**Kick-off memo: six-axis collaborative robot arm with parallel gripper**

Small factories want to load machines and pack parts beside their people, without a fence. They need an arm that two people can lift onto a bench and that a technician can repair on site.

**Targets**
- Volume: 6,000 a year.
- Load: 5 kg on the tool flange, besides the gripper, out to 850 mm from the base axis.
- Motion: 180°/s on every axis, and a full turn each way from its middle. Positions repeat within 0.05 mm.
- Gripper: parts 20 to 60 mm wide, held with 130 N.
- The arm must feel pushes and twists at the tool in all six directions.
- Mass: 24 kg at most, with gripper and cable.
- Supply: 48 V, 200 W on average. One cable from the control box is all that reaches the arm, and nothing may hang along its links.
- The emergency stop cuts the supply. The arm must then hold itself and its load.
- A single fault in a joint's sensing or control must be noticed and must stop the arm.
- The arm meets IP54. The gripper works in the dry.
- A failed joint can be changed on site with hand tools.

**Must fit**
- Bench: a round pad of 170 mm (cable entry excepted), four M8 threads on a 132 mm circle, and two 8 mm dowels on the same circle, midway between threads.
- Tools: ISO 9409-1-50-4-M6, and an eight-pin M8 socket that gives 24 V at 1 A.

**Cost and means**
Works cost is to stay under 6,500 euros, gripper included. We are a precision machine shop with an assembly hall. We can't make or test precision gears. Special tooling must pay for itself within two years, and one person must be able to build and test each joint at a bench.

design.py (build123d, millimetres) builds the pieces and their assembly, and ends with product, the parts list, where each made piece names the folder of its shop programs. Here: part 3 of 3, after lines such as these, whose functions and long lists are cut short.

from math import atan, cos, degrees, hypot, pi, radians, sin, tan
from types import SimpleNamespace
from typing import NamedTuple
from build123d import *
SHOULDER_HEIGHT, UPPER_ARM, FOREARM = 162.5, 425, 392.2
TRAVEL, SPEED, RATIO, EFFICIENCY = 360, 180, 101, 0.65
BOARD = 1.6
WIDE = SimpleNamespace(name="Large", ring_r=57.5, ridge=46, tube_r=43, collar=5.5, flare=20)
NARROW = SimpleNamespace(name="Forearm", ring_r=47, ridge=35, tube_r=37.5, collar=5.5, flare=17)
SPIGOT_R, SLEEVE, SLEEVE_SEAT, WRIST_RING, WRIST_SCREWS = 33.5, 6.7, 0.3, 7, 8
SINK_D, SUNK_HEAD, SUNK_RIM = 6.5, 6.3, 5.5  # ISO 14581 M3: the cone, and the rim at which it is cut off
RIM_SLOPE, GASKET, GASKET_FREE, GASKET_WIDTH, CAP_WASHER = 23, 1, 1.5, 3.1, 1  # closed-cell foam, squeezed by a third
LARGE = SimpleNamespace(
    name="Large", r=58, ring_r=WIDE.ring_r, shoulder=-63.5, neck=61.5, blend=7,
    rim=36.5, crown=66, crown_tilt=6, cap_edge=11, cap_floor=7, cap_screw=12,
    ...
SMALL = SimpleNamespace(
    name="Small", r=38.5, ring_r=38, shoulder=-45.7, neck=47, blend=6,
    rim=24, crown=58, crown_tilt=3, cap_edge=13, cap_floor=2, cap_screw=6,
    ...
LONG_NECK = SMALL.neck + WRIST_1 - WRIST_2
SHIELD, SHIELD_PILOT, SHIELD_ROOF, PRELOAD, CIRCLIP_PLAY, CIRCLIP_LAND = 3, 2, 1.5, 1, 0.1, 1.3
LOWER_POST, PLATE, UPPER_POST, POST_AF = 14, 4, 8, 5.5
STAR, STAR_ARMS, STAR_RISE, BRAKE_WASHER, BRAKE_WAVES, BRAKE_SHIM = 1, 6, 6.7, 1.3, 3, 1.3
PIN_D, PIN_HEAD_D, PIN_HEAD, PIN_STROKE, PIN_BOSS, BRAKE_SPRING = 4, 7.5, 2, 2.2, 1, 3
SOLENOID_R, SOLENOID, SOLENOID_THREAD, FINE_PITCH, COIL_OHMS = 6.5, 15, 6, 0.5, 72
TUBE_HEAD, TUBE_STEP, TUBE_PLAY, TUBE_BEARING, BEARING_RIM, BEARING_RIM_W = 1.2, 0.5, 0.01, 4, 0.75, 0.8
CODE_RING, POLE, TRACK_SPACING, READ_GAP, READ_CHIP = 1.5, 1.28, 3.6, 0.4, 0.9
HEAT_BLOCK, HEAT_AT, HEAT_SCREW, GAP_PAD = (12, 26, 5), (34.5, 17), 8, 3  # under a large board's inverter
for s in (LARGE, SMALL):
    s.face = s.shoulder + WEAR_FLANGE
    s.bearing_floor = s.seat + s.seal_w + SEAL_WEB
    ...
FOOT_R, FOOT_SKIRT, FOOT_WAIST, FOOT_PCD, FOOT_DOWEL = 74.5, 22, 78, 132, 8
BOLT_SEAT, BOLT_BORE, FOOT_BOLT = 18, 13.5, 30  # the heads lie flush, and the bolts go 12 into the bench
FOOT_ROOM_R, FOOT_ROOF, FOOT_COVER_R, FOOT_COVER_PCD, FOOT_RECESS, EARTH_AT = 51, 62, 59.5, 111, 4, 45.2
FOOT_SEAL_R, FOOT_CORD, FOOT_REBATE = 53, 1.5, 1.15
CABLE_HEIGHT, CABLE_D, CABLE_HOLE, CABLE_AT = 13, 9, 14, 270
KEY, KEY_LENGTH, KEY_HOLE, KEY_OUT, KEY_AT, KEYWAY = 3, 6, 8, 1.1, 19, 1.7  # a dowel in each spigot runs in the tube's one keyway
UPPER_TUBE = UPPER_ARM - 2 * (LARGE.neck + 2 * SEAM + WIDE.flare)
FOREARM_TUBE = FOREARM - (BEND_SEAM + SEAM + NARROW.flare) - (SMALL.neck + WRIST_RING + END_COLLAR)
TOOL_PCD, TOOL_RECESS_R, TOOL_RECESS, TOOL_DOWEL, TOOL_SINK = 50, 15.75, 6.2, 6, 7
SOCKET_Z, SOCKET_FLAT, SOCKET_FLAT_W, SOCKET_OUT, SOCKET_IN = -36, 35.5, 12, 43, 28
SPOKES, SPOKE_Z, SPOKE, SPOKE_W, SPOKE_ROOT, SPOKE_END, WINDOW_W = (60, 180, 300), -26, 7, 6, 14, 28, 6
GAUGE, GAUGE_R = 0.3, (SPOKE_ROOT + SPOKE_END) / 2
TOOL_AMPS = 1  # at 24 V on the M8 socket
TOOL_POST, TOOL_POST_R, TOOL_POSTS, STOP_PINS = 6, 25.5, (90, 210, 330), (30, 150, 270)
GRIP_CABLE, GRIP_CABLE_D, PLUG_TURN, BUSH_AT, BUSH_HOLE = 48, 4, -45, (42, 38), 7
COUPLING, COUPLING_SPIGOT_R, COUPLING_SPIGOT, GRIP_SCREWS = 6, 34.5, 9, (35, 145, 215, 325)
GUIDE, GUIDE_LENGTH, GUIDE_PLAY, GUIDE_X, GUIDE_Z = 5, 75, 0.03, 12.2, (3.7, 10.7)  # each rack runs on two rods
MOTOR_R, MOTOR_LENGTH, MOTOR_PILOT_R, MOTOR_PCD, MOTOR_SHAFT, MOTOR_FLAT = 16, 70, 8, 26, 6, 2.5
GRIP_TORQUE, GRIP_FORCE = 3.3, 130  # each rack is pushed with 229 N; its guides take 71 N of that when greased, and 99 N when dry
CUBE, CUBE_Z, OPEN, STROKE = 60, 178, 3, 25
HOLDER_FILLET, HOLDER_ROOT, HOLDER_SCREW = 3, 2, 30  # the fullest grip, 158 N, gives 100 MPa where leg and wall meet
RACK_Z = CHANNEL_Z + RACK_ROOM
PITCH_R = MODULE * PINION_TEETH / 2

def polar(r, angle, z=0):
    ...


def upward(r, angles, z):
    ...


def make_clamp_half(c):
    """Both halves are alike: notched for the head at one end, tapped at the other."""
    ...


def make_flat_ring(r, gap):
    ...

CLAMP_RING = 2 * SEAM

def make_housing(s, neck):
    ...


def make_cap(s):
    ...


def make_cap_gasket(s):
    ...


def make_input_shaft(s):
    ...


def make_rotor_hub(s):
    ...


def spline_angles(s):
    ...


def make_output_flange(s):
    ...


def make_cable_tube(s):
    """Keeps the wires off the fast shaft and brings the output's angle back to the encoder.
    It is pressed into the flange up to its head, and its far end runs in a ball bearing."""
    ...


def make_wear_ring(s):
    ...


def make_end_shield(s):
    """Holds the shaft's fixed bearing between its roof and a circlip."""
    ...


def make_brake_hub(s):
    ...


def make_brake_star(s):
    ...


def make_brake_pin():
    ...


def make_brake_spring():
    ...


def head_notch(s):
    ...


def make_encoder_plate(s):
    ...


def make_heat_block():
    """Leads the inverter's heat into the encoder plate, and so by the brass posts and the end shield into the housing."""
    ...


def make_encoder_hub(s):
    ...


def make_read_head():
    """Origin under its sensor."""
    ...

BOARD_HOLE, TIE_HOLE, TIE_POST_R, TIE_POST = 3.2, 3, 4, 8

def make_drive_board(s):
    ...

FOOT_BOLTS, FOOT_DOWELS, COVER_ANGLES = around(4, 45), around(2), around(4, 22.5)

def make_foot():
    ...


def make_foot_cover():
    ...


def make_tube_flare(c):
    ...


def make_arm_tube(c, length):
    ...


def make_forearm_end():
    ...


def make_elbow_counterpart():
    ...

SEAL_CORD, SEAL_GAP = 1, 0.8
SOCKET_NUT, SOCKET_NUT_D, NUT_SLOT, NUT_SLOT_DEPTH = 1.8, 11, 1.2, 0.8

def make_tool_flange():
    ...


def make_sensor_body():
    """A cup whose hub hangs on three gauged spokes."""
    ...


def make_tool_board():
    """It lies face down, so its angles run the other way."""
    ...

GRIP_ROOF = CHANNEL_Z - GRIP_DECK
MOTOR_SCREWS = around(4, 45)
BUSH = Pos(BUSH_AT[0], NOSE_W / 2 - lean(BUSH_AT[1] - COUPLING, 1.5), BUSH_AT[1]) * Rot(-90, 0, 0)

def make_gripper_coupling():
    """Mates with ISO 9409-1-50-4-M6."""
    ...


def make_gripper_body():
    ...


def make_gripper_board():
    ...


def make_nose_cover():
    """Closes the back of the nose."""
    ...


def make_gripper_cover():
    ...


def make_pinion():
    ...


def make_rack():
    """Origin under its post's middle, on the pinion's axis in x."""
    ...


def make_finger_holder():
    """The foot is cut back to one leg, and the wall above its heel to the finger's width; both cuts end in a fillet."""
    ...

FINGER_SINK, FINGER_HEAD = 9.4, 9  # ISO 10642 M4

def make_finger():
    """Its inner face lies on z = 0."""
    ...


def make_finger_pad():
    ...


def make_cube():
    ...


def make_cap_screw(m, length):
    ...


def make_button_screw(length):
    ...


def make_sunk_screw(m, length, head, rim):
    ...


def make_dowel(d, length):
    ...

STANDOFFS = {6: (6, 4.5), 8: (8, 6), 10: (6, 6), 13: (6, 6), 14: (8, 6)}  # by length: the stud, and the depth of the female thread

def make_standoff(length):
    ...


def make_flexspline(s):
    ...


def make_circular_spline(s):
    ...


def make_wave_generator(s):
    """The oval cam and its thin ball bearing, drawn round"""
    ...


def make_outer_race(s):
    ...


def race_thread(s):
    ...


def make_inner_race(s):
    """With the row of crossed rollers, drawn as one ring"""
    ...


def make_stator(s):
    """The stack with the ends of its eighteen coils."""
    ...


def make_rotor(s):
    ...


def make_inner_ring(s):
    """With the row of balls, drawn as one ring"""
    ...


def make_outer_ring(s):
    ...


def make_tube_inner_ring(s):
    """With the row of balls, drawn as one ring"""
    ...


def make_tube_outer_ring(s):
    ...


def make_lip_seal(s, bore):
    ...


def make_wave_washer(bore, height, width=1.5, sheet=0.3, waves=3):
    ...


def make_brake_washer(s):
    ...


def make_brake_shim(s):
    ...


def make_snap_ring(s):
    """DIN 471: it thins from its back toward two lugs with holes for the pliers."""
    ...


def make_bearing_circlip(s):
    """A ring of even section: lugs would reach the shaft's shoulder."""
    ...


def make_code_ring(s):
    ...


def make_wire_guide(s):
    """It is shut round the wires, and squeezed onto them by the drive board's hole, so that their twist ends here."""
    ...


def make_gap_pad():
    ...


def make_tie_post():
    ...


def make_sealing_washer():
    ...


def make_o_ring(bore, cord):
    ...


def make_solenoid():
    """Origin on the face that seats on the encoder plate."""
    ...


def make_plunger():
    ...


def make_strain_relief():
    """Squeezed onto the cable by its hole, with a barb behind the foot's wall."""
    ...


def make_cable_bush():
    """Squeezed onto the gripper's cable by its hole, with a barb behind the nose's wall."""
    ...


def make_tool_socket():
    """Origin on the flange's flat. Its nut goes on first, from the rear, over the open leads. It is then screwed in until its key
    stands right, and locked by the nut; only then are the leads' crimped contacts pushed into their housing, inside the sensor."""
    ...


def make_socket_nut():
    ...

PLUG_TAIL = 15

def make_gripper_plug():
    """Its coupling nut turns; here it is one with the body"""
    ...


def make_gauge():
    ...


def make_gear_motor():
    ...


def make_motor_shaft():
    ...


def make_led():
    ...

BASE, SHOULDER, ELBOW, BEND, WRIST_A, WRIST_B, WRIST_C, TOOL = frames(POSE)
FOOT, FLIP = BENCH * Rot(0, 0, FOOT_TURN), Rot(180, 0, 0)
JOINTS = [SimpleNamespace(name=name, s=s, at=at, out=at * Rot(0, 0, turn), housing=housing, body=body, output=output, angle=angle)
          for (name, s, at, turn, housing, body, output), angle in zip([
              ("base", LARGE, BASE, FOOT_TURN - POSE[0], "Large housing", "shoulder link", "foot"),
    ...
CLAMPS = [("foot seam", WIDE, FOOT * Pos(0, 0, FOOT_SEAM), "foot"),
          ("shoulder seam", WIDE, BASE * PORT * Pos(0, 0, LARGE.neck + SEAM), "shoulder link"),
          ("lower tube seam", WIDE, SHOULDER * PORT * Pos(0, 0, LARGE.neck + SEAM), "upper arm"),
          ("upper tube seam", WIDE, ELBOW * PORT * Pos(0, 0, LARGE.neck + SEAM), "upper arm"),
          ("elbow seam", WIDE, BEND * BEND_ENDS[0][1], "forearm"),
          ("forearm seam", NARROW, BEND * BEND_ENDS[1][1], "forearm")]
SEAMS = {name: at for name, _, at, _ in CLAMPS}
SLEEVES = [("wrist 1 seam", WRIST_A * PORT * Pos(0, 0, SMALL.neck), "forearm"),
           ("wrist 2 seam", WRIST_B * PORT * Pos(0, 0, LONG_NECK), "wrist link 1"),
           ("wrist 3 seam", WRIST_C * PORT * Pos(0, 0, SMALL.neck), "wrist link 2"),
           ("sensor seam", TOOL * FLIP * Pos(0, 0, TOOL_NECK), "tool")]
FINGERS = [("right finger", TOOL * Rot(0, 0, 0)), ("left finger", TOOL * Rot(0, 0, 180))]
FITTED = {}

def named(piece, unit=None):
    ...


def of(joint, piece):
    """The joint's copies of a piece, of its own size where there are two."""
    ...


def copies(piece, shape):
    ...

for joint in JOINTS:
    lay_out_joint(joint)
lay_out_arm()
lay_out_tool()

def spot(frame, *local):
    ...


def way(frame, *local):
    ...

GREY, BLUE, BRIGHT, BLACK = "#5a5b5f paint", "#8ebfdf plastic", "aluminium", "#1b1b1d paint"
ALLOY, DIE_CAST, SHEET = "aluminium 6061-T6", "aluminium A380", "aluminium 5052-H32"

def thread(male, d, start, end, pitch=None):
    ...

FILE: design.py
def piece_list():
    made = {
        "Foot": (ALLOY, BRIGHT), "Foot cover": (SHEET, BRIGHT), "Long neck housing": (DIE_CAST, GREY), "Elbow counterpart": ("aluminium A356", GREY),
        "Upper arm tube": ("aluminium 6063-T6", BRIGHT), "Forearm tube": ("aluminium 6063-T6", BRIGHT), "Upper arm flare": (ALLOY, BRIGHT),
        "Forearm flare": (ALLOY, BRIGHT), "Forearm end": (ALLOY, BRIGHT), "Large clamp half": ("aluminium 7075-T6", BRIGHT),
        "Forearm clamp half": ("aluminium 7075-T6", BRIGHT), "Forearm flat ring": ("rubber NBR", "black rubber"),
        "Brake pin": ("stainless steel 420", "bright steel"), "Brake spring": ("stainless steel 304", "bright steel"), "Read head": ("FR4", "green"),
        "Sensor body": ("aluminium 7075-T6", "black anodised aluminium"), "Tool flange": (ALLOY, BRIGHT), "Tool board": ("FR4", "green"),
        "Gripper coupling": (ALLOY, BLACK), "Gripper body": (DIE_CAST, BLACK), "Gripper cover": ("structural steel S355", BLACK), "Gripper board": ("FR4", "green"),
        "Nose cover": ("PA6-GF30", "black plastic"), "Pinion": ("sintered steel", "grey steel"), "Rack": ("phosphor bronze", "bronze"),
        "Finger holder": (ALLOY, BLACK), "Finger": (ALLOY, BRIGHT), "Finger pad": ("rubber NBR", "black rubber"), "Heat block": ("aluminium 6063-T6", BRIGHT)}
    solenoid = f"tubular push solenoid {2 * SOLENOID_R:g} x {SOLENOID}, 12 V 2 W, stroke {PIN_STROKE}, 3 N on a 48 V pulse"
    motor = f"planetary gear motor 32 mm, 24 V 0.6 A, 25 rpm, {GRIP_TORQUE} N m, with encoder and brake"
    bought = {
        "Clamp screw": {"bought": "ISO4762 M5x20"}, "Cover screw": {"bought": "ISO7380 M3x6"}, "Foot bolt": {"bought": f"ISO4762 M8x{FOOT_BOLT}", "finish": "zinc steel"},
        "Board screw": {"bought": "ISO7380 M3x5"}, "Tie post screw": {"bought": "ISO4762 M2.5x8"}, "Sensor seal": {"bought": f"ORING {2 * SPIGOT_R:g}x{SEAL_CORD}"},
        "Foot seal": {"bought": f"ORING {2 * (FOOT_SEAL_R - FOOT_CORD):g}x{FOOT_CORD}"},
        "Heat block screw": {"bought": "ISO7380 M3x8"}, "Nose screw": {"bought": "ISO4762 M3x40", "finish": "zinc steel"}, "Tube dowel": {"bought": f"ISO2338 {KEY}x{KEY_LENGTH}"},
        "Gap pad": unit(f"thermal gap pad {HEAT_BLOCK[0]} x {HEAT_BLOCK[1]} x {GAP_PAD}, 5 W/m K", "silicone", "grey rubber", 2.9),
        "Guide rod": unit(f"ground and nitrided shaft {GUIDE} e7 x {GUIDE_LENGTH}", "hardened shaft steel", "blackened steel", 11.4),
        "Cable bush": unit(f"strain relief bush for a {GRIP_CABLE_D} mm cable", "rubber", "black rubber", 0.3),
        "Socket nut": unit("slotted round sealing nut M8 x 0.5", "brass", "nickel", 0.6, [thread(False, 8, (0, 0, 0), (0, 0, SOCKET_NUT), FINE_PITCH)]),
        "Sealing washer": unit(f"sealing washer 3.2 x 6 x {CAP_WASHER}", "PA6", "black plastic", 0.02),
        "Earth screw": {"bought": "ISO4762 M4x8"}, "Read head screw": {"bought": "ISO4762 M2x4"}, "Hub screw": {"bought": "ISO4762 M4x12"},
        "Coupling screw": {"bought": "ISO4762 M6x14"}, "Holder screw": {"bought": f"ISO4762 M3x{HOLDER_SCREW}"}, "Finger screw": {"bought": "ISO10642 M4x12", "finish": "zinc steel"},
        "Dowel": {"bought": "ISO2338 3x12"}, "Coupling dowel": {"bought": "ISO2338 6x10"}, "Status lamp": unit("blue indicator lamp 3 mm, 3 V 10 mA, with leads", "epoxy", "#3838e8 plastic", 0.1),
        "Countersunk screw": unit("countersunk screw ISO 14581 M3 x 8, T10", "steel", "blackened steel", 0.5, [thread(True, 3, (0, 0, (3 - SUNK_HEAD) / 2), (0, 0, -8))]),
        "Solenoid": unit(solenoid, "steel", "zinc steel", 12, [thread(True, SOLENOID_THREAD, (0, 0, 0), (0, 0, -PLATE - 0.5), FINE_PITCH)]),
        "Solenoid plunger": unit(solenoid, "steel", "bright steel", 2.3),
        "Strain relief": unit("strain relief bush for a 9 mm cable", "rubber", "black rubber", 4),
        "Tie post": unit("round spacer 8 x 8, tapped M2.5", "PA66", "white plastic", 0.4, [thread(False, 2.5, (0, 0, 0), (0, 0, TIE_POST))]),
        "Strain gauge": unit("foil shear gauge, full bridge 1 kOhm, with leads", "polyimide", "#c8862c plastic", 0.05),
        "Tool socket": unit("M8 panel connector, positionable, IP67, 8 pins, 30 V 1.5 A, with open leads", "brass", "nickel", 5,
                            [thread(True, 8, (0, 0, SOCKET_NUT), (0, 0, SOCKET_IN - SOCKET_FLAT), FINE_PITCH), thread(True, 8, (0, 0, 2), (0, 0, SOCKET_OUT - SOCKET_FLAT), 1)]),
        "Gripper plug": unit("M8 angled cable plug, 8 pins, 30 V 1.5 A", "brass", "black plastic", 7, [thread(False, 8, (0, 0, 2), (0, 0, SOCKET_OUT - SOCKET_FLAT), 1)]),
        "Gripper motor": unit(motor, "steel", "grey steel", 290, [thread(False, 3, polar(MOTOR_PCD / 2, a), polar(MOTOR_PCD / 2, a, -6)) for a in MOTOR_SCREWS]),
        "Gripper motor shaft": unit(motor, "steel", "bright steel", 5),
        "Cube": {**unit("hollow practice cube 60", "PLA", "#f2701c plastic", 60), "prop": True}}
    for length, (stud, depth) in STANDOFFS.items():
        bought[f"Standoff {length}"] = unit(f"male-female hexagon standoff M3 x {length} + {stud}, {POST_AF} across flats", "brass", "brass", round(0.15 * length, 1),
                                            [thread(True, 3, (0, 0, 0), (0, 0, -stud)), thread(False, 3, (0, 0, length), (0, 0, length - depth))])
    for s, grams in ((LARGE, (115, 180, 175, 460, 410, 385, 148, 11, 3.7, 6.5, 2.9, 3, 15, 7.2)), (SMALL, (38, 42, 30, 130, 115, 83, 32.5, 4, 0.7, 1.6, 1.2, 1.6, 4.5, 3.3))):
        for piece, entry in {
                "housing": (DIE_CAST, GREY), "cap": ("PC-ABS", BLUE), "cap gasket": ("foam", "black rubber"), "flat ring": ("rubber NBR", "black rubber"),
                "wear ring": ("acetal (POM)", "black plastic" if s is LARGE else "white plastic"), "output flange": ("aluminium 7075-T6", BRIGHT), "cable tube": (ALLOY, BRIGHT),
                "input shaft": ("alloy steel 42CrMo4", "bright steel"), "rotor hub": ("free-cutting steel 11SMnPb30", "bright steel"), "end shield": (DIE_CAST, BRIGHT),
                "brake hub": ("free-cutting steel 11SMnPb30", "bright steel"), "brake star": ("spring steel", "blackened steel"),
                "encoder plate": (SHEET, BRIGHT), "encoder hub": (ALLOY, BRIGHT), "drive board": ("FR4", "green")}.items():
            made[f"{s.name} {piece}"] = entry
        gear = f"strain wave reducer, hollow silk-hat unit {s.gear} with crossed roller bearing, {RATIO} to 1, {s.peak} N m peak"
        motor = f"frameless torque motor {2 * s.stator_r:g} x {s.stack}, bore {2 * s.rotor_bore:g}, 48 V, {s.motor_torque} N m"
        bearing = f"shielded ball bearing {s.bearing}-2Z, {2 * s.shaft_r:g} x {2 * s.bearing_r:g} x {s.bearing_w}"
        thin = f"flanged ball bearing {s.tube_bearing}-2Z, {2 * s.tube_r:g} x {2 * s.tube_bearing_r:g} x {TUBE_BEARING}"
        washer = f"wave spring washer {2 * s.star_bore} x {2 * s.friction_r} x {s.washer_sheet}, {BRAKE_WAVES} waves, {s.washer_free} free, {s.washer_force} N at {BRAKE_WASHER}"
        low = s.race_z - 1
        for piece, entry in {
                "flexspline": unit(gear, "alloy steel", "bright steel", grams[0]), "circular spline": unit(gear, "ductile iron", "grey steel", grams[1]),
                "wave generator": unit(gear, "bearing steel", "bright steel", grams[2]), "outer race": unit(gear, "bearing steel", "grey steel", grams[3]),
                "inner race": unit(gear, "bearing steel", "bright steel", grams[4],
                                   [thread(False, s.m, polar(s.spline_pcd / 2, a, low), polar(s.spline_pcd / 2, a, low + race_thread(s))) for a in spline_angles(s)]),
                "stator": unit(motor, "laminated silicon steel", "copper", grams[5]), "rotor": unit(motor, "steel ring with neodymium magnets", "nickel", grams[6]),
                "bearing inner ring": unit(bearing, "bearing steel", "bright steel", grams[7]), "bearing outer ring": unit(bearing, "bearing steel", "bright steel", grams[7]),
                "tube bearing inner ring": unit(thin, "bearing steel", "bright steel", grams[11]), "tube bearing outer ring": unit(thin, "bearing steel", "bright steel", grams[11]),
                "bearing circlip": unit(f"bore snap ring SB {2 * s.bearing_r:g}, a circlip without lugs, section {s.circlip_w} x {s.circlip}", "spring steel", "blackened steel", grams[10]),
                "bearing spring": {**unit(f"wave spring washer for bearing {s.bearing}, 2 free, 20 N", "spring steel", "bright steel", 0.3), "flexible": True},
                "brake washer": {**unit(washer, "spring steel", "bright steel", grams[8]), "flexible": True},
                "brake shim": unit(f"shim ring DIN 988 {2 * s.star_bore} x {2 * s.friction_r} x {BRAKE_SHIM}, hardened", "spring steel", "bright steel", grams[13]),
                "snap ring": unit(f"shaft circlip DIN 471 {2 * s.star_bore} x {s.snap.t}", "spring steel", "blackened steel", grams[9]),
                "gear seal": unit(f"shaft seal {2 * s.shaft_r:g} x {2 * s.seal_r:g} x {s.seal_w}", "rubber NBR", "black rubber", s.seal_w - 1.5),
                "flange seal": unit(f"shaft seal {2 * s.flange_track:g} x {2 * s.seal_r:g} x {s.seal_w}", "rubber NBR", "black rubber", s.seal_w - 1.5),
                "code ring": unit(f"axial nonius magnet ring {2 * s.code_bore:g} x {2 * s.code_r:g} x {CODE_RING}, {s.pole_pairs} and {s.pole_pairs - 1} pole pairs",
                                  "bonded ferrite on steel", "blackened steel", grams[12]),
                "wire guide": unit(f"split strain relief bush for a {2 * s.guide_r:g} mm hole, clamping from {s.bundle} mm", "rubber", "black rubber", 0.7),
                "gear screw": {"bought": f"ISO4762 M{s.m}x{s.gear_screw}"}, "flange screw": {"bought": f"ISO4762 M{s.m}x{s.flange_screw}"},
                "cap screw": {"bought": f"ISO7380 M3x{s.cap_screw}", "finish": "zinc steel"}}.items():
            bought[f"{s.name} {piece}"] = entry
    return {**{name: {"folder": name.lower().replace(" ", "_"), "material": material, "finish": finish} for name, (material, finish) in made.items()}, **bought}


def unit(name, material, finish, grams, threads=None):
    return {"bought": name, "material": material, "finish": finish, "grams": grams, **({"threads": threads} if threads else {})}


def body_list():
    bodies = {"foot": []}
    for fitted in FITTED.values():
        for c in fitted:
            bodies.setdefault(c.body, []).append(c.name)
    return bodies


def join_list():
    joins = []
    for j in JOINTS:
        for piece, other, how in [
                ("stator", j.housing, "glue"), ("gear seal", j.housing, "press"), ("wear ring", j.housing, "press"), ("rotor hub", "input shaft", "glue"),
                ("rotor", "rotor hub", "glue"), ("bearing inner ring", "input shaft", "press"), ("wave generator", "input shaft", "press"),
                ("brake hub", "input shaft", "glue"), ("snap ring", "brake hub", "snap"), ("bearing circlip", "end shield", "snap"), ("cable tube", "output flange", "press"),
                ("flange seal", "output flange", "press"), ("tube bearing outer ring", "encoder plate", "glue"), ("tube bearing inner ring", "cable tube", "glue"),
                ("wire guide", "drive board", "press"), ("encoder hub", "cable tube", "glue"), ("end shield", j.housing, "press")]:
            joins += [[copy, of(j, other)[0], how] for copy in of(j, piece)]
        joins += [[ring, of(j, hub)[0], "glue"] for ring, hub in zip(of(j, "code ring"), ("brake hub", "encoder hub"))]
    gripped = [("Foot-1", "Large output flange-1"), ("Large housing-1", "Large output flange-2"), ("Large housing-2", "Upper arm flare-1"),
               ("Large housing-3", "Upper arm flare-2"), ("Elbow counterpart-1", "Large output flange-3"), ("Elbow counterpart-1", "Forearm flare-1")]
    for (name, c, _, _), ridges in zip(CLAMPS, gripped):
        joins += [[half, other, "clamp"] for half in named(f"{c.name} clamp half", name) for other in ridges]
    joins += [[flare, "Upper arm tube-1", "glue"] for flare in named("Upper arm flare")]
    joins += [[gauge, "Sensor body-1", "glue"] for gauge in named("Strain gauge")]
    joins += [[pin, "Tool flange-1", "press"] for pin in named("Dowel", "sensor")]
    joins += [[*named("Dowel", finger), *named("Finger holder", finger), "press"] for finger, _ in FINGERS]
    joins += [[*named("Finger pad", finger), *named("Finger", finger), "glue"] for finger, _ in FINGERS]
    joins += [[rod, "Gripper body-1", "glue"] for rod in named("Guide rod")]
    joins += [[dowel.name, dowel.unit, "press"] for dowel in FITTED["Tube dowel"]]
    joins += [[pad, metal, "glue"] for pad, metal in zip(named("Gap pad"), named("Heat block"))]
    return joins + [["Forearm flare-1", "Forearm tube-1", "glue"], ["Forearm end-1", "Forearm tube-1", "glue"], ["Strain relief-1", "Foot-1", "press"],
                    ["Coupling dowel-1", "Gripper coupling-1", "press"], ["Cable bush-1", "Gripper body-1", "press"], ["Status lamp-1", "Gripper body-1", "glue"],
                    ["Pinion-1", "Gripper motor shaft-1", "glue"]]

def motion():
    """Joints, couples, drives, stops and springs."""
    joints, couples, followers, drives, stops, springs = [], [], [], [], [], []
    for j in JOINTS:
        s, axis = j.s, {"at": spot(j.at, 0, 0, 0), "axis": way(j.at, 0, 0, 1)}
        rides = j.name in ("base", "shoulder")  # its housing turns with the link that it drives
        on, moves = (j.output, j.body) if rides else (j.body, j.output)
        pin, brake = Pos(*polar(s.pin_r, s.brake_at)), f"{j.name} brake"
        slide = {"type": "slide", "on": j.body, "at": spot(j.at * pin, 0, 0, s.shield_top), "axis": axis["axis"], "range": [0, PIN_STROKE]}
        joints += [{"name": j.name, "type": "hinge", "on": on, "moves": moves, **axis, "range": [-TRAVEL - j.angle, TRAVEL - j.angle]},
                   {"name": f"{j.name} rotor", "type": "hinge", "on": j.body, "moves": f"{j.name} rotor", **axis},
                   {"name": f"{j.name} slip", "type": "hinge", "on": f"{j.name} rotor", "moves": f"{j.name} star", **axis, "holds_by": of(j, "brake washer") + of(j, "brake star")},
                   {"name": brake, "moves": f"{j.name} plunger", **slide}, {"name": f"{brake} pin", "moves": f"{j.name} pin", **slide}]
        followers.append({"joint": f"{brake} pin", "between": of(j, "Brake pin") + of(j, "Solenoid plunger"), "toward": 1})
        couples.append({"follows": f"{j.name} rotor", "drive": j.name, "ratio": -RATIO if rides else RATIO, "between": of(j, "wave generator") + of(j, "circular spline"), "unit": True})
        drives += [{"joint": j.name, "by": of(j, "stator") + of(j, "rotor"), "rated": s.rated, "peak": s.peak, "speed": SPEED, "brake": True},
                   {"joint": brake, "by": of(j, "Solenoid") + of(j, "Solenoid plunger"), "rated": 3, "peak": 3, "speed": 100}]
        stops += [{"joint": brake, "at": end, "between": of(j, "Solenoid plunger") + of(j, "Solenoid")} for end in (0, PIN_STROKE)]
        springs.append({"copy": of(j, "Brake spring")[0], "from": [j.body, spot(j.at * pin, 0, 0, s.spring_z)],
                        "to": [f"{j.name} pin", spot(j.at * pin, 0, 0, s.spring_z + BRAKE_SPRING)]})
    per_degree = radians(PITCH_R)
    joints.append({"name": "grip", "type": "hinge", "on": "tool", "moves": "pinion", "at": spot(TOOL, 0, 0, GRIP_ROOF), "axis": way(TOOL, 0, 0, 1),
                   "range": [(OPEN - STROKE) / per_degree, OPEN / per_degree]})
    drives.append({"joint": "grip", "by": ["Gripper motor-1", "Gripper motor shaft-1"], "rated": GRIP_TORQUE, "peak": 3.9, "speed": 150, "brake": True})
    for finger, side in FINGERS:
        joints.append({"name": finger, "type": "slide", "on": "tool", "moves": finger, "at": spot(side, GUIDE_X, 0, RACK_Z + GUIDE_Z[1]), "axis": way(side, 0, 1, 0),
                       "range": [OPEN - STROKE, OPEN]})
        couples.append({"follows": finger, "drive": "grip", "ratio": per_degree, "between": [*named("Rack", finger), "Pinion-1"]})
    return {"joints": joints, "couples": couples, "followers": followers, "drives": drives, "stops": stops, "springs": springs}


# ======== Wiring
# 48 V comes from the control box by the base cable: 4.2 A as a rule, 12 A for seconds. That box limits the current and takes back
#   what the motors return. Its stop button halts the arm and cuts the 48 V, so that every brake pin springs in. The foot is earthed.
# The 48 V pair and the RS-485 pair run from board to board, through each joint's cable tube, which screens them. Between the bush in a joint's
#   board and the tie on the next the wires lie loose, so that each twists by itself; elsewhere the data pair is twisted. Thin-walled and fine-stranded,
#   AWG22 bears a full turn on 120 mm, AWG24 on 105 and AWG26 on 91; 170 mm lie on the base's axis, 124 on shoulder's and elbow's, and 97 on a wrist's.
#   So each pole that passes a large joint is two wires, laid together in the plug's solder cup; an AWG26 is folded double there.
#   The plugs pass tubes and windows, so each harness is made and tested whole.
# Each board has a slow fuse at J1: 8 A on the large ones for two AWG24, 2.5 A on the small ones for AWG26, 1 A on the tool board.
# Each drive board makes 12 V for the gate drivers, 5 V for the read heads on J7 and J8, and 3.3 V for each of its two processors.
#   Its inverter drives the motor on the 15 A plug J5 (large 10.8 A, 15 A peak; small 2.3 A, 5.8 A peak), and two switches the brake on J6.
# The tool board makes 24 V (1 A, of which the gripper takes 0.7 A at most) for the M8 socket on J2, and 3.3 V for the six gauge bridges on J4 to J6.
# The gripper board takes 24 V and RS-485 on J1, drives motor and brake on J2, reads the encoder on J3 and lights the lamp on J4.
BUS_GAUGES = ((2, "AWG22", 6), (2, "AWG24", 4.5), (1, "AWG18", 3.5), (2, "AWG24", 2), (1, "AWG26", 1.5), (1, "AWG26", 1), (1, "AWG26", 0.6))  # a pole's wires and amps
HEAD_WIRES = (("SCK", "yellow"), ("MISO", "green"), ("MOSI", "blue"), ("CS", "white"))
SOCKET_WIRES = (("TOOL_A", "white"), ("TOOL_B", "brown"), ("IN1", "green"), ("IN0", "yellow"), ("+24V", "grey"), ("OUT1", "pink"), ("OUT0", "blue"), ("GND", "red"))
# free lengths
BUS_LENGTHS, FOREARM_BUS = (245, 197, 406, 235, 175, 151, 112), 341
LEADS = {"Large": {"J1": 37, "J2": 38, "J3": 24, "J4": 27, "J5": 77, "J6": 23, "J7": 37, "J8": 27},
         "Small": {"J1": 40, "J2": 38, "J3": 32, "J4": 21, "J5": 56, "J6": 21, "J7": 46, "J8": 38},
         "Tool": {"J1": 18, "J2": 15, "J3": 19, "face": 26, "flank": 31},
         "Gripper": {"J1": 80, "J2": 70, "J3": 70, "J4": 80, "outside": 100, "inside": 9},
         "Foot": {"outside": 75, "inside": 29.5, "earth": 85}}


def socket(board, ref):
    return {"board": board, "ref": ref}


def leads(copy, frame, pitch):
    """The wires that a unit comes with: they leave along the frame's z, in a row along its y."""
    return {"on": copy, "by": "lead", "at": spot(frame, 0, 0, 0), "out": way(frame, 0, 0, 1), "row": way(frame, 0, 1, 0), "pitch": pitch}


def lead_set(name, after, start, end, length, points, wires, size, amps):
    return {"name": name, "after": after, "ends": {"unit": start, "board": end}, "runs": [["unit", length, *points, "board"]],
            "wires": [[net, f"unit.{pin}", f"board.{pin}", f"{size} {colour}", amps] for pin, (net, colour) in enumerate(wires, 1)]}


def head_leads(j, k, head, ref):
    s, (angle, notch, _) = j.s, head_notch(j.s)
    wires = [("+5V", "red"), ("GND", "black"), *[(f"{net}>{net}{k}", colour) for net, colour in HEAD_WIRES]]
    board = {**socket(*of(j, "drive board"), ref), "after": f"@{j.name} board", "keyed": "labelled with its socket"}
    return lead_set(f"{j.name} encoder {k}", head, socket(head, "J1"), board, LEADS[s.name][ref],
                    [spot(j.at * Rot(0, 0, angle), notch + 4, 5 * (k - 1.5), s.board_z + BOARD)], wires, "AWG30 PTFE", 0.06)


def joint_harnesses(j):
    s, (board,), step, cut = j.s, of(j, "drive board"), f"@{j.name} board", LEADS[j.s.name]
    side = j.at * Rot(0, 0, s.leads_at)
    motor = leads(*of(j, "stator"), side * Pos(s.lead_r, 0, s.motor_z + s.stack + s.winding), 1.5)
    brake = leads(*of(j, "Solenoid"), j.at * Pos(*polar(s.pin_r, s.brake_at, s.head_z + SOLENOID)), 1.5)
    return [lead_set(f"{j.name} motor", motor["on"], motor, {**socket(board, "J5"), "after": step}, cut["J5"], [spot(side, s.lead_r + 8.5, 0, s.board_z)],
                     (("U", "brown"), ("V", "black"), ("W", "grey")), f"{s.motor_lead} PTFE", s.amps),
            lead_set(f"{j.name} brake", step, brake, socket(board, "J6"), cut["J6"], [], (("+48V", "red"), ("BRAKE", "blue")), "AWG26 PTFE", 0.1),
            *[head_leads(j, k, head, ref) for k, head, ref in zip((1, 2), of(j, "Read head"), ("J7", "J8"))]]


def bus_end(board, refs, cut, hold, points):
    """Power and data plug, the hold where their wires meet, and the way on from there."""
    return SimpleNamespace(plugs=[{**socket(board, ref), "keyed": "like sockets of a board carry the same bus"} for ref in refs],
                           lengths=[cut[ref] for ref in refs], hold=hold, points=points, plus="+48VF" if "J1" in refs else "+48V")


def tied(post, **more):
    """A cable tie round the bundle and a post."""
    frame = next(c.at for c in FITTED["Tie post"] if c.name == post)
    return {"tie": post, "at": spot(frame, TIE_POST_R + 1.8, 0, TIE_POST / 2), "along": way(frame, 0, 0, 1), **more}


def by_tube(j):
    s, (guide,) = j.s, of(j, "wire guide")
    bush = {"by": guide, "after": guide, "at": spot(j.at, 0, 0, s.board_z + BOARD), "along": way(j.at, 0, 0, 1)}
    return bus_end(*of(j, "drive board"), ("J1", "J3"), LEADS[s.name], bush, [spot(j.at, 0, 0, z) for z in (0, s.face)])


def by_port(j):
    s = j.s
    return bus_end(*of(j, "drive board"), ("J2", "J4"), LEADS[s.name], tied(*of(j, "Tie post")), [spot(j.at, s.stator_r + 5.5, 0, s.deck + 9), spot(j.at, s.r, 0, 0)])


def bus_wires(k, start, end, plus):
    (count, gauge, amps), (power_a, data_a, first), (power_b, data_b) = BUS_GAUGES[k], start, end
    poles = ((1, "GND", "black"), (2, ">".join(dict.fromkeys(plus)), "red"))
    return [*[[net, f"{power_a}.{pin}", f"{power_b}.{pin}", f"{gauge} PTFE flex {colour}", amps / count] for pin, net, colour in poles for _ in range(count)],
            ["BUS_A", f"{data_a}.{first}", f"{data_b}.1", "AWG26 PTFE flex white", 0.05], ["BUS_B", f"{data_a}.{first + 1}", f"{data_b}.2", "AWG26 PTFE flex black", 0.05]]


def twisted(*via):
    return {"via": list(via), "cover": "twisted"}


def base_cable():
    inlet, top, cut = FOOT * Rot(0, 0, CABLE_AT), by_tube(JOINTS[0]), LEADS["Foot"]
    cores = (("GND", "black", 6), ("+48V", "red", 6), ("BUS_A", "white 0.14 mm2", 0.05), ("BUS_B", "black 0.14 mm2", 0.05), ("PE", "green-yellow", 0))
    return {"name": "base cable", "after": "@base",
            "ends": {"box": {"by": "open", "at": spot(inlet, FOOT_R + 70, 0, CABLE_D / 2 + 0.5), "out": way(inlet, -1, 0, 0.2)},
                     "strip": {"by": "strip", "at": spot(inlet, FOOT_ROOM_R - 10, 0, CABLE_HEIGHT), "along": way(inlet, -1, 0, 0)},
                     "earth": {"on": "Earth screw-1", "by": "ring M4", "at": spot(FOOT, EARTH_AT, 0, FOOT_ROOF), "out": way(FOOT, -0.6, -0.8, 0), "row": [0, 0, -1]},
                     "power": top.plugs[0], "data": top.plugs[1]},
            "holds": {"gland": {"by": "Strain relief-1", "at": spot(inlet, FOOT_R - 4, 0, CABLE_HEIGHT), "along": way(inlet, -1, 0, 0)}, "top": top.hold},
            "runs": [["box", cut["outside"], "gland", cut["inside"], "strip"], ["strip", cut["earth"], "earth"],
                     ["strip", BUS_LENGTHS[0], spot(FOOT, 0, 0, FOOT_ROOF / 2), *top.points[::-1], "top"], ["top", top.lengths[0], "power"], twisted("top", top.lengths[1], "data")],
            "cables": [{"kind": "3x0.85+2x0.14 screened cable", "d": CABLE_D, "from": "box", "to": "strip",
                        "cores": [[net, str(pin), str(pin), colour, amps] for pin, (net, colour, amps) in enumerate(cores, 1)]}],
            "wires": [*bus_wires(0, ("strip", "strip", 3), ("power", "data"), ("+48V", top.plus)), ["PE", "strip.5", "earth.1", "AWG18 flex green-yellow", 0]]}


def bus_harnesses():
    base, shoulder, elbow, wrist_1, wrist_2, wrist_3 = JOINTS
    tool = bus_end("Tool board-1", ("J1", "J3"), LEADS["Tool"], tied(*named("Tie post", "sensor")), [])
    bend = tied(*named("Tie post", "forearm"), after="@bend")
    links = [("shoulder", by_port(base), by_tube(shoulder)), ("elbow", by_port(shoulder), by_port(elbow)), ("wrist 1", by_tube(elbow), by_port(wrist_1)),
             ("wrist 2", by_tube(wrist_1), by_port(wrist_2)), ("wrist 3", by_tube(wrist_2), by_port(wrist_3)), ("sensor", by_tube(wrist_3), tool)]
    harnesses = []
    for k, (name, a, b) in enumerate(links, 1):
        start, end, holds = ["a", BUS_LENGTHS[k], *a.points], [*b.points[::-1], "b"], {}
        if name == "elbow":
            trunk = [twisted(*start, *[spot(SHOULDER, UPPER_ARM * n / 4, 0, 0) for n in (1, 2, 3)], *end)]
        elif name == "wrist 1":
            trunk, holds = [[*start, spot(BEND, 12, 0, 22), "bend"], twisted("bend", FOREARM_BUS, spot(BEND, FOREARM / 2, 0, 0), *end)], {"bend": bend}
        else:
            trunk = [start + end]
        harnesses.append({
            "name": f"bus to {name}", "after": "@tool board" if b is tool else f"@{name}", "holds": {"a": a.hold, "b": b.hold, **holds},
            "ends": dict(zip(("power a", "data a", "power b", "data b"), [{**plug, "after": f"@{name}"} for plug in a.plugs] + b.plugs)),
            "runs": [["power a", a.lengths[0], "a"], twisted("data a", a.lengths[1], "a"), *trunk, ["b", b.lengths[0], "power b"], twisted("b", b.lengths[1], "data b")],
            "wires": bus_wires(k, ("power a", "data a", 1), ("power b", "data b"), (a.plus, b.plus))})
    return harnesses


def gauge_leads(k, angle, ref):
    """Both gauges of a spoke share one plug."""
    gauges, spoke = dict(zip(("face", "flank"), FITTED["Strain gauge"][2 * SPOKES.index(angle):])), TOOL * upward(GAUGE_R, [angle], SPOKE_Z)[0]
    return {"name": f"gauges {k + 1}", "after": "@tool board",
            "ends": {**{side: leads(gauge.name, gauge.at * Pos(0, 0, GAUGE), 0.7) for side, gauge in gauges.items()}, "board": {**socket("Tool board-1", ref), "keyed": "each reaches only its own socket"}},
            "runs": [[side, LEADS["Tool"][side], spot(spoke, 1.5, 2.5 * n, -TOOL_POST - 4), "board"] for n, side in enumerate(gauges)],
            "wires": [[net.format(2 * k + n + 1), f"{side}.{pin}", f"board.{4 * n + pin}", f"AWG32 PTFE {colour}", 0.004] for n, side in enumerate(gauges)
                      for pin, (net, colour) in enumerate((("+3V3", "red"), ("P{}", "green"), ("N{}", "white"), ("GND", "black")), 1)]}


def tool_harnesses():
    """The socket's leads get their housing once they have passed its nut and the flange."""
    tails = leads("Tool socket-1", TOOL * Pos(SOCKET_IN, 0, SOCKET_Z) * Rot(0, -90, 0), 0.85)
    return [*[gauge_leads(k, angle, f"J{k + 4}") for k, angle in enumerate(SPOKES[::-1])],
            lead_set("tool socket", "@tool board", tails, {**socket("Tool board-1", "J2"), "fitted_in_place": True}, LEADS["Tool"]["J2"], [], SOCKET_WIRES, "AWG28 PTFE", TOOL_AMPS)]


def gripper_harnesses():
    """All are plugged before the board goes in. The cable's loop lets its plug come off the socket."""
    board, cut, end = "Gripper board-1", LEADS["Gripper"], TOOL * Pos(0, 0, GRIP_ROOF - MOTOR_LENGTH)
    plug, bush = FITTED["Gripper plug"][0].at, TOOL * BUSH * FLIP
    cores = (("+24V", "5", "grey", 0.7), ("GND", "8", "red", 0.7), ("TOOL_A", "1", "white", 0.05), ("TOOL_B", "2", "brown", 0.05))
    cable = {"name": "gripper cable", "after": "Cable bush-1",
             "ends": {"plug": {"on": "Tool socket-1", "drawn": "Gripper plug-1", "by": "M8 8", "at": spot(plug, -PLUG_TAIL, 0, GRIP_CABLE - SOCKET_FLAT), "out": way(plug, -1, 0, 0),
                               "after": "Gripper plug-1"},
                      "strip": {"by": "strip", "at": spot(bush, 0, 0, cut["inside"]), "along": way(bush, 0, 0, 1), "body": "tool"}, "board": {**socket(board, "J1"), "fitted_in_place": True}},
             "holds": {"bush": {"by": "Cable bush-1", "at": spot(bush, 0, 0, 0), "along": way(bush, 0, 0, 1)}},
             "runs": [["plug", cut["outside"], spot(bush, 0, -26, -29), "bush", cut["inside"], "strip"], ["strip", cut["J1"], spot(TOOL, COUPLING_SPIGOT_R, -4, 36), "board"]],
             "cables": [{"kind": "4x0.14 screened cable", "d": GRIP_CABLE_D, "from": "plug", "to": "strip",
                         "cores": [[net, pin, str(k), colour, amps] for k, (net, pin, colour, amps) in enumerate(cores, 1)]}],
             "wires": [[net, f"strip.{k}", f"board.{k}", f"0.14 mm2 {colour}", amps] for k, (net, _, colour, amps) in enumerate(cores, 1)]}
    return [cable,
            lead_set("gripper motor", "Gripper motor-1", leads("Gripper motor-1", end * Pos(5, 7) * FLIP, 1.2), socket(board, "J2"), cut["J2"], [],
                     (("M1", "red"), ("M2", "black"), ("+24V", "orange"), ("BRAKE", "blue")), "AWG26 PTFE", 0.6),
            lead_set("gripper encoder", "Gripper motor-1", leads("Gripper motor-1", end * Pos(-6, -6) * FLIP, 1), socket(board, "J3"), cut["J3"], [],
                     (("+3V3", "red"), ("GND", "black"), ("ENC_A", "yellow"), ("ENC_B", "green")), "AWG30 PTFE", 0.02),
            lead_set("status lamp", "Status lamp-1", leads("Status lamp-1", FITTED["Status lamp"][0].at * FLIP, 1.2), socket(board, "J4"), cut["J4"], [spot(TOOL, COUPLING_SPIGOT_R, 0, 39)],
                     (("LAMP", "blue"), ("GND", "black")), "AWG30 PTFE", 0.01)]


def harness_list():
    return [base_cable(), *bus_harnesses(), *[harness for j in JOINTS for harness in joint_harnesses(j)], *tool_harnesses(), *gripper_harnesses()]


# ======== Order of assembly
# Every screw and standoff in metal, but for the caps' screws, goes in with thread locker. Gears and racks are greased.
def put(names, direction, travel):
    return {"put": names if isinstance(names, list) else [names], "from": direction, "travel": travel}


def driven(piece, unit_name, travel=30):
    """One step for each screw or pin, along its own axis."""
    return [put(c.name, way(c.at, 0, 0, 1), travel) for c in FITTED[piece] if c.unit == unit_name]


def joint_order(j):
    """A joint module, built aside. Both bearings are pressed onto the bare ends of the shaft, by their inner rings, before it goes into the housing."""
    def above(*pieces):
        return put([name for piece in pieces for name in of(j, piece)], way(j.at, 0, 0, 1), 130)

    def below(*pieces):
        return {**above(*pieces), "from": way(j.at, 0, 0, -1)}

    def group(name, step, *steps):
        return [{"group": f"{j.name} {name}", "steps": list(steps)}, {**step(), "put": [f"@{j.name} {name}"]}]

    lower, upper = map(list, zip(of(j, "bearing inner ring"), of(j, "bearing outer ring")))
    motor_ring, output_ring = of(j, "code ring")
    motor_head, output_head = of(j, "Read head")
    screws, posts = of(j, "Read head screw"), [name for length in sorted(set(j.s.cap_posts)) for name in named(f"Standoff {length}", f"{j.name} cap")]
    cooling = [above("Heat block"), below("Heat block screw"), above("Gap pad")] if j.s is LARGE else []
    return {"group": j.name, "steps": [
        {"put": of(j, j.housing)}, below("gear seal"), above("stator"), above("bearing spring"),
        *group("shaft", above, {"put": of(j, "input shaft")}, above("rotor hub"), below("rotor"), {**below(), "put": lower},
               *group("shield", above, {"put": of(j, "end shield")}, {**below(), "put": upper}, below("bearing circlip"))), above(f"Standoff {LOWER_POST}"),
        below("flexspline", "outer race", "inner race", "circular spline", "wave generator"), below("gear screw"), below("wear ring"),
        *group("flange", below, {"put": of(j, "output flange")}, below("cable tube"), above("flange seal")), below("flange screw"),
        above("Brake spring"), above("Brake pin"),
        *group("brake", above, {"put": of(j, "brake hub")}, below("brake star"), below("brake washer"), below("brake shim"), below("snap ring"), {**above(), "put": [motor_ring]}),
        *group("plate", above, {"put": of(j, "encoder plate")}, above("tube bearing outer ring", "tube bearing inner ring"), above("Solenoid", "Solenoid plunger"),
               {**below(), "put": [motor_head]}, {**below(), "put": screws[:2]}, {**above(), "put": [output_head]}, {**above(), "put": screws[2:]}, *cooling),
        above(f"Standoff {UPPER_POST}"), *group("encoder", above, {"put": of(j, "encoder hub")}, {**below(), "put": [output_ring]}),
        *group("board", above, {"put": of(j, "drive board")}, above("Tie post"), below("Tie post screw")), {**above(), "put": posts}]}


def tool_order():
    """The gripper is built and wired aside. It comes off its coupling whole, by four radial screws and its plug."""
    front, back, side = way(TOOL, 0, 0, 1), way(TOOL, 0, 0, -1), way(TOOL, 1, 0, 0)
    sensor = {"group": "sensor", "steps": [
        {"put": ["Sensor body-1"]}, put(named("Strain gauge"), back, 50), put("Sensor seal-1", front, 50),
        {"group": "tool flange", "steps": [{"put": ["Tool flange-1"]}, put(named("Dowel", "sensor"), back, 50)]}, put("@tool flange", front, 50), put(named("Hub screw"), back, 50),
        put(named("Standoff 6", "sensor"), back, 50),
        {"group": "socket", "steps": [{"put": ["Tool socket-1"]}, put("Socket nut-1", way(TOOL, -1, 0, 0), 30)]}, put("@socket", side, 30),
        {"group": "tool board", "steps": [{"put": ["Tool board-1"]}, put(named("Tie post", "sensor"), back, 20), put(named("Tie post screw", "sensor"), front, 20)]},
        put("@tool board", back, 50), put(named("Board screw"), back, 50)]}
    head = [{"put": ["Gripper body-1"]}, put(["Gripper motor-1", "Gripper motor shaft-1"], back, 100), put(named("Countersunk screw", "gripper motor"), front, 40),
            put("Status lamp-1", back, 60), *driven("Cable bush", "gripper"), put("Gripper board-1", back, 30), put(named("Cover screw", "gripper"), back, 30),
            put("Nose cover-1", back, 20), put(named("Nose screw"), front, 50), put("Pinion-1", front, 30), put(named("Rack"), front, 30),
            put(named("Guide rod"), way(TOOL, 0, 1, 0), 90), put("Gripper cover-1", front, 20),
            put(named("Countersunk screw", "gripper cover"), front, 20), put(named("Finger holder"), front, 30), put(named("Holder screw"), front, 60)]
    for finger, frame in FINGERS:
        head += [put(named(piece, finger), way(frame, 0, sign, 0), 30) for piece, sign in (("Dowel", 1), ("Finger", 1), ("Finger screw", 1), ("Finger pad", -1))]
    gripper = [put("Coupling dowel-1", front, 20), put("Gripper coupling-1", front, 30), put(named("Coupling screw"), front, 40), {"group": "gripper", "steps": head},
               put("@gripper", front, 60), *driven("Countersunk screw", "gripper"), put("Gripper plug-1", side, 20), put("Cube-1", front, 60)]
    return sensor, gripper


def order_list():
    def clamp(name):
        c = next(size for seam, size, _, _ in CLAMPS if seam == name)
        return [*[put(half.name, way(half.at, 0, 1, 0), 70) for half in FITTED[f"{c.name} clamp half"] if half.unit == name], *driven("Clamp screw", name)]

    def along(seam, sign=1):
        return way(SEAMS[seam], 0, 0, sign)

    def tube_end(end, direction):
        return [{"group": f"pinned {end}", "steps": [{"put": [end]}, *driven("Tube dowel", end)]}, put(f"@pinned {end}", direction, 40)]

    sensor, gripper = tool_order()
    up, down = [0, 0, 1], [0, 0, -1]
    order = [
        {"put": ["Foot-1"]}, *driven("Strain relief", "foot"), put("Earth screw-1", down, 80),
        joint_order(JOINTS[0]), put("@base", up, 40), *clamp("foot seam"),
        put("Foot seal-1", down, 20), put("Foot cover-1", down, 20), put(named("Cover screw", "foot"), down, 20),
        *[{"put": [bolt], "path": [[0, 0, 40], spot(FOOT, *polar(100, angle))]} for bolt, angle in zip(named("Foot bolt"), FOOT_BOLTS)],
        joint_order(JOINTS[1]), put("@shoulder", along("shoulder seam"), 40), *clamp("shoulder seam"),
        {"group": "upper tube", "steps": [{"put": ["Upper arm tube-1"]}, *tube_end("Upper arm flare-1", along("lower tube seam", -1)), *tube_end("Upper arm flare-2", along("lower tube seam"))]},
        put("@upper tube", along("lower tube seam"), 40), *clamp("lower tube seam"),
        joint_order(JOINTS[2]), put("@elbow", along("lower tube seam"), 40), *clamp("upper tube seam"),
        {"group": "bend", "steps": [{"put": ["Elbow counterpart-1"]}, put(named("Tie post", "forearm"), way(BEND, -0.7, 0, 0.7), 80), *driven("Tie post screw", "forearm")]},
        put("@bend", along("elbow seam", -1), 40), *clamp("elbow seam"),
        {"group": "forearm tube", "steps": [{"put": ["Forearm tube-1"]}, *tube_end("Forearm flare-1", along("forearm seam", -1)), *tube_end("Forearm end-1", along("forearm seam"))]},
        put("@forearm tube", along("forearm seam"), 40), *clamp("forearm seam")]
    for group, (seam, root, _) in zip([*map(joint_order, JOINTS[3:]), sensor], SLEEVES):
        order += [group, put("@" + group["group"], way(root, 0, 0, -1), 40), *driven("Countersunk screw", seam, 12)]
    rings = [name for size in ("Large", "Forearm", "Small") for name in named(f"{size} flat ring")]
    order.append({"put": rings, "in_place": "opened"})
    for j in JOINTS:
        order += [put(of(j, piece), way(j.at, 0, 0, 1), 70) for piece in ("wire guide", "cap gasket", "cap", "Sealing washer", "cap screw")]
    return order + gripper


def show_list():
    def arm(*angles):
        return {j.name: angle for j, angle in zip(JOINTS, angles)}

    over, down, opened = (-19, -11, 58, 3), (-26, -18, 44, 3), {"grip": int(OPEN / radians(PITCH_R))}
    steps = []
    for base, turn in ((20, 0), (110, -180)):
        steps += [(arm(base, *over, turn), 1), (arm(base, *down, turn), 0.3), (opened, 0.2), ({"grip": 0}, 0.2), (arm(base, *over, turn), 0.3)]
    steps += [(arm(50, -5, 0, 20, -45, -270), 0.8), (arm(0, 0, 0, 0, 0, -360), 0.8), ({f"{j.name} brake": PIN_STROKE for j in JOINTS}, 0.2)]
    return [{"move": move, "seconds": seconds} for move, seconds in steps]


if __name__ == "__main__":
    assembly = Compound(children=[
        *copies("Foot", make_foot()),  # Foot
        *copies("Foot bolt", make_cap_screw(8, FOOT_BOLT)),  # Foot bolt
        *copies("Foot seal", make_o_ring(FOOT_SEAL_R - FOOT_CORD, FOOT_CORD)),  # Foot seal
        *copies("Foot cover", make_foot_cover()),  # Foot cover
        *copies("Cover screw", make_button_screw(6)),  # Cover screw
        *copies("Earth screw", make_cap_screw(4, 8)),  # Earth screw
        *copies("Strain relief", make_strain_relief()),  # Strain relief
        *copies("Upper arm tube", make_arm_tube(WIDE, UPPER_TUBE)),  # Upper arm tube
        *copies("Upper arm flare", make_tube_flare(WIDE)),  # Upper arm flare
        *copies("Elbow counterpart", make_elbow_counterpart()),  # Elbow counterpart
        *copies("Forearm flare", make_tube_flare(NARROW)),  # Forearm flare
        *copies("Forearm tube", make_arm_tube(NARROW, FOREARM_TUBE)),  # Forearm tube
        *copies("Forearm end", make_forearm_end()),  # Forearm end
        *copies("Tube dowel", make_dowel(KEY, KEY_LENGTH)),  # Tube dowel
        *copies("Large clamp half", make_clamp_half(WIDE)),  # Large clamp half
        *copies("Forearm clamp half", make_clamp_half(NARROW)),  # Forearm clamp half
        *copies("Clamp screw", make_cap_screw(5, 20)),  # Clamp screw
        *copies("Countersunk screw", make_sunk_screw(3, 8, SUNK_HEAD, SUNK_RIM)),  # Countersunk screw
        *copies("Large flat ring", make_flat_ring(WIDE.ring_r, CLAMP_RING)),  # Large flat ring
        *copies("Forearm flat ring", make_flat_ring(NARROW.ring_r, CLAMP_RING)),  # Forearm flat ring
        *copies("Small flat ring", make_flat_ring(SMALL.ring_r, WRIST_RING)),  # Small flat ring
        *copies("Long neck housing", make_housing(SMALL, LONG_NECK)),  # Long neck housing
        *copies("Large housing", make_housing(LARGE, LARGE.neck)),  # Large housing
        *copies("Large cap", make_cap(LARGE)),  # Large cap
        *copies("Large cap gasket", make_cap_gasket(LARGE)),  # Large cap gasket
        *copies("Large stator", make_stator(LARGE)),  # Large stator
        *copies("Large rotor", make_rotor(LARGE)),  # Large rotor
        *copies("Large rotor hub", make_rotor_hub(LARGE)),  # Large rotor hub
        *copies("Large input shaft", make_input_shaft(LARGE)),  # Large input shaft
        *copies("Large end shield", make_end_shield(LARGE)),  # Large end shield
        *copies("Large flexspline", make_flexspline(LARGE)),  # Large flexspline
        *copies("Large circular spline", make_circular_spline(LARGE)),  # Large circular spline
        *copies("Large wave generator", make_wave_generator(LARGE)),  # Large wave generator
        *copies("Large outer race", make_outer_race(LARGE)),  # Large outer race
        *copies("Large inner race", make_inner_race(LARGE)),  # Large inner race
        *copies("Large output flange", make_output_flange(LARGE)),  # Large output flange
        *copies("Large cable tube", make_cable_tube(LARGE)),  # Large cable tube
        *copies("Large wire guide", make_wire_guide(LARGE)),  # Large wire guide
        *copies("Large wear ring", make_wear_ring(LARGE)),  # Large wear ring
        *copies("Large brake hub", make_brake_hub(LARGE)),  # Large brake hub
        *copies("Large brake star", make_brake_star(LARGE)),  # Large brake star
        *copies("Large snap ring", make_snap_ring(LARGE)),  # Large snap ring
        *copies("Large code ring", make_code_ring(LARGE)),  # Large code ring
        *copies("Large encoder hub", make_encoder_hub(LARGE)),  # Large encoder hub
        *copies("Large encoder plate", make_encoder_plate(LARGE)),  # Large encoder plate
        *copies("Large drive board", make_drive_board(LARGE)),  # Large drive board
        *copies("Large bearing inner ring", make_inner_ring(LARGE)),  # Large bearing inner ring
        *copies("Large bearing outer ring", make_outer_ring(LARGE)),  # Large bearing outer ring
        *copies("Large bearing circlip", make_bearing_circlip(LARGE)),  # Large bearing circlip
        *copies("Large tube bearing inner ring", make_tube_inner_ring(LARGE)),  # Large tube bearing inner ring
        *copies("Large tube bearing outer ring", make_tube_outer_ring(LARGE)),  # Large tube bearing outer ring
        *copies("Large bearing spring", make_wave_washer(LARGE.bearing_r - 1.8, PRELOAD, waves=LARGE.waves)),  # Large bearing spring
        *copies("Large brake washer", make_brake_washer(LARGE)),  # Large brake washer
        *copies("Large brake shim", make_brake_shim(LARGE)),  # Large brake shim
        *copies("Large gear seal", make_lip_seal(LARGE, LARGE.gear_track)),  # Large gear seal
        *copies("Large flange seal", make_lip_seal(LARGE, LARGE.flange_track)),  # Large flange seal
        *copies("Large gear screw", make_cap_screw(LARGE.m, LARGE.gear_screw)),  # Large gear screw
        *copies("Large flange screw", make_cap_screw(LARGE.m, LARGE.flange_screw)),  # Large flange screw
        *copies("Large cap screw", make_button_screw(LARGE.cap_screw)),  # Large cap screw
        *copies("Small housing", make_housing(SMALL, SMALL.neck)),  # Small housing
        *copies("Small cap", make_cap(SMALL)),  # Small cap
        *copies("Small cap gasket", make_cap_gasket(SMALL)),  # Small cap gasket
        *copies("Small stator", make_stator(SMALL)),  # Small stator
        *copies("Small rotor", make_rotor(SMALL)),  # Small rotor
        *copies("Small rotor hub", make_rotor_hub(SMALL)),  # Small rotor hub
        *copies("Small input shaft", make_input_shaft(SMALL)),  # Small input shaft
        *copies("Small end shield", make_end_shield(SMALL)),  # Small end shield
        *copies("Small flexspline", make_flexspline(SMALL)),  # Small flexspline
        *copies("Small circular spline", make_circular_spline(SMALL)),  # Small circular spline
        *copies("Small wave generator", make_wave_generator(SMALL)),  # Small wave generator
        *copies("Small outer race", make_outer_race(SMALL)),  # Small outer race
        *copies("Small inner race", make_inner_race(SMALL)),  # Small inner race
        *copies("Small output flange", make_output_flange(SMALL)),  # Small output flange
        *copies("Small cable tube", make_cable_tube(SMALL)),  # Small cable tube
        *copies("Small wire guide", make_wire_guide(SMALL)),  # Small wire guide
        *copies("Small wear ring", make_wear_ring(SMALL)),  # Small wear ring
        *copies("Small brake hub", make_brake_hub(SMALL)),  # Small brake hub
        *copies("Small brake star", make_brake_star(SMALL)),  # Small brake star
        *copies("Small snap ring", make_snap_ring(SMALL)),  # Small snap ring
        *copies("Small code ring", make_code_ring(SMALL)),  # Small code ring
        *copies("Small encoder hub", make_encoder_hub(SMALL)),  # Small encoder hub
        *copies("Small encoder plate", make_encoder_plate(SMALL)),  # Small encoder plate
        *copies("Small drive board", make_drive_board(SMALL)),  # Small drive board
        *copies("Small bearing inner ring", make_inner_ring(SMALL)),  # Small bearing inner ring
        *copies("Small bearing outer ring", make_outer_ring(SMALL)),  # Small bearing outer ring
        *copies("Small bearing circlip", make_bearing_circlip(SMALL)),  # Small bearing circlip
        *copies("Small tube bearing inner ring", make_tube_inner_ring(SMALL)),  # Small tube bearing inner ring
        *copies("Small tube bearing outer ring", make_tube_outer_ring(SMALL)),  # Small tube bearing outer ring
        *copies("Small bearing spring", make_wave_washer(SMALL.bearing_r - 1.8, PRELOAD, waves=SMALL.waves)),  # Small bearing spring
        *copies("Small brake washer", make_brake_washer(SMALL)),  # Small brake washer
        *copies("Small brake shim", make_brake_shim(SMALL)),  # Small brake shim
        *copies("Small gear seal", make_lip_seal(SMALL, SMALL.gear_track)),  # Small gear seal
        *copies("Small flange seal", make_lip_seal(SMALL, SMALL.flange_track)),  # Small flange seal
        *copies("Small gear screw", make_cap_screw(SMALL.m, SMALL.gear_screw)),  # Small gear screw
        *copies("Small flange screw", make_cap_screw(SMALL.m, SMALL.flange_screw)),  # Small flange screw
        *copies("Small cap screw", make_button_screw(SMALL.cap_screw)),  # Small cap screw
        *copies("Standoff 6", make_standoff(6)),  # Standoff 6
        *copies("Standoff 8", make_standoff(8)),  # Standoff 8
        *copies("Standoff 10", make_standoff(10)),  # Standoff 10
        *copies("Standoff 13", make_standoff(13)),  # Standoff 13
        *copies("Standoff 14", make_standoff(14)),  # Standoff 14
        *copies("Brake pin", make_brake_pin()),  # Brake pin
        *copies("Brake spring", make_brake_spring()),  # Brake spring
        *copies("Solenoid", make_solenoid()),  # Solenoid
        *copies("Solenoid plunger", make_plunger()),  # Solenoid plunger
        *copies("Read head", make_read_head()),  # Read head
        *copies("Read head screw", make_cap_screw(2, 4)),  # Read head screw
        *copies("Heat block", make_heat_block()),  # Heat block
        *copies("Heat block screw", make_button_screw(8)),  # Heat block screw
        *copies("Gap pad", make_gap_pad()),  # Gap pad
        *copies("Tie post", make_tie_post()),  # Tie post
        *copies("Tie post screw", make_cap_screw(2.5, 8)),  # Tie post screw
        *copies("Sealing washer", make_sealing_washer()),  # Sealing washer
        *copies("Sensor seal", make_o_ring(SPIGOT_R, SEAL_CORD)),  # Sensor seal
        *copies("Board screw", make_button_screw(5)),  # Board screw
        *copies("Sensor body", make_sensor_body()),  # Sensor body
        *copies("Tool flange", make_tool_flange()),  # Tool flange
        *copies("Hub screw", make_cap_screw(4, 12)),  # Hub screw
        *copies("Dowel", make_dowel(3, 12)),  # Dowel
        *copies("Strain gauge", make_gauge()),  # Strain gauge
        *copies("Tool board", make_tool_board()),  # Tool board
        *copies("Tool socket", make_tool_socket()),  # Tool socket
        *copies("Socket nut", make_socket_nut()),  # Socket nut
        *copies("Gripper coupling", make_gripper_coupling()),  # Gripper coupling
        *copies("Coupling screw", make_cap_screw(6, 14)),  # Coupling screw
        *copies("Coupling dowel", make_dowel(TOOL_DOWEL, 10)),  # Coupling dowel
        *copies("Gripper board", make_gripper_board()),  # Gripper board
        *copies("Gripper body", make_gripper_body()),  # Gripper body
        *copies("Gripper motor", make_gear_motor()),  # Gripper motor
        *copies("Gripper motor shaft", make_motor_shaft()),  # Gripper motor shaft
        *copies("Gripper cover", make_gripper_cover()),  # Gripper cover
        *copies("Nose cover", make_nose_cover()),  # Nose cover
        *copies("Nose screw", make_cap_screw(3, 40)),  # Nose screw
        *copies("Cable bush", make_cable_bush()),  # Cable bush
        *copies("Status lamp", make_led()),  # Status lamp
        *copies("Gripper plug", make_gripper_plug()),  # Gripper plug
        *copies("Pinion", make_pinion()),  # Pinion

        *copies("Rack", make_rack()),  # Rack
        *copies("Guide rod", make_dowel(GUIDE - GUIDE_PLAY, GUIDE_LENGTH)),  # Guide rod
        *copies("Finger holder", make_finger_holder()),  # Finger holder
        *copies("Holder screw", make_cap_screw(3, HOLDER_SCREW)),  # Holder screw
        *copies("Finger", make_finger()),  # Finger
        *copies("Finger pad", make_finger_pad()),  # Finger pad
        *copies("Finger screw", make_sunk_screw(4, 12, FINGER_HEAD, 8)),  # Finger screw
        *copies("Cube", make_cube()),  # Cube
    ])
    product = {
        "name": "Six-axis collaborative robot arm with parallel gripper",
        "yearly": 6000,
        "pieces": piece_list(),
        "bodies": body_list(),
        "joins": join_list(),
        **motion(),
        # as on any such arm, the payload falls with its distance from the flange: level fingers carry 2.6 kg without end
        "tools": [{"on": "Tool flange-1", "at": spot(TOOL, 0, 0, 0), "payload_kg": 5}],
        "harnesses": harness_list(),
        "order": order_list(),
        "show": show_list(),
        "stands": False,
        "mounted": ["Foot-1", *named("Foot bolt")],
        # 20.6 kg of arm with 6 m of cable, of which only the start is drawn, and 1 kg of gripper; IP54 is the arm's
        "spec": {"grams": 21600, "volts": 48, "watts": 200, "ip": 54, "mates": [["Foot-1", "PCD 132"], ["Tool flange-1", "PCD 50"]],
                 "loads": [{"on": "Tool flange-1", "newtons": 50, "way": [0, 0, -1], "at": spot(TOOL, 0, 0, 0)}],
                 "work": [{"drive": "grip", "by": "motor", "out": "right finger", "travel": STROKE, "newtons": GRIP_FORCE, "rated": 1000 * GRIP_TORQUE}]},
    }
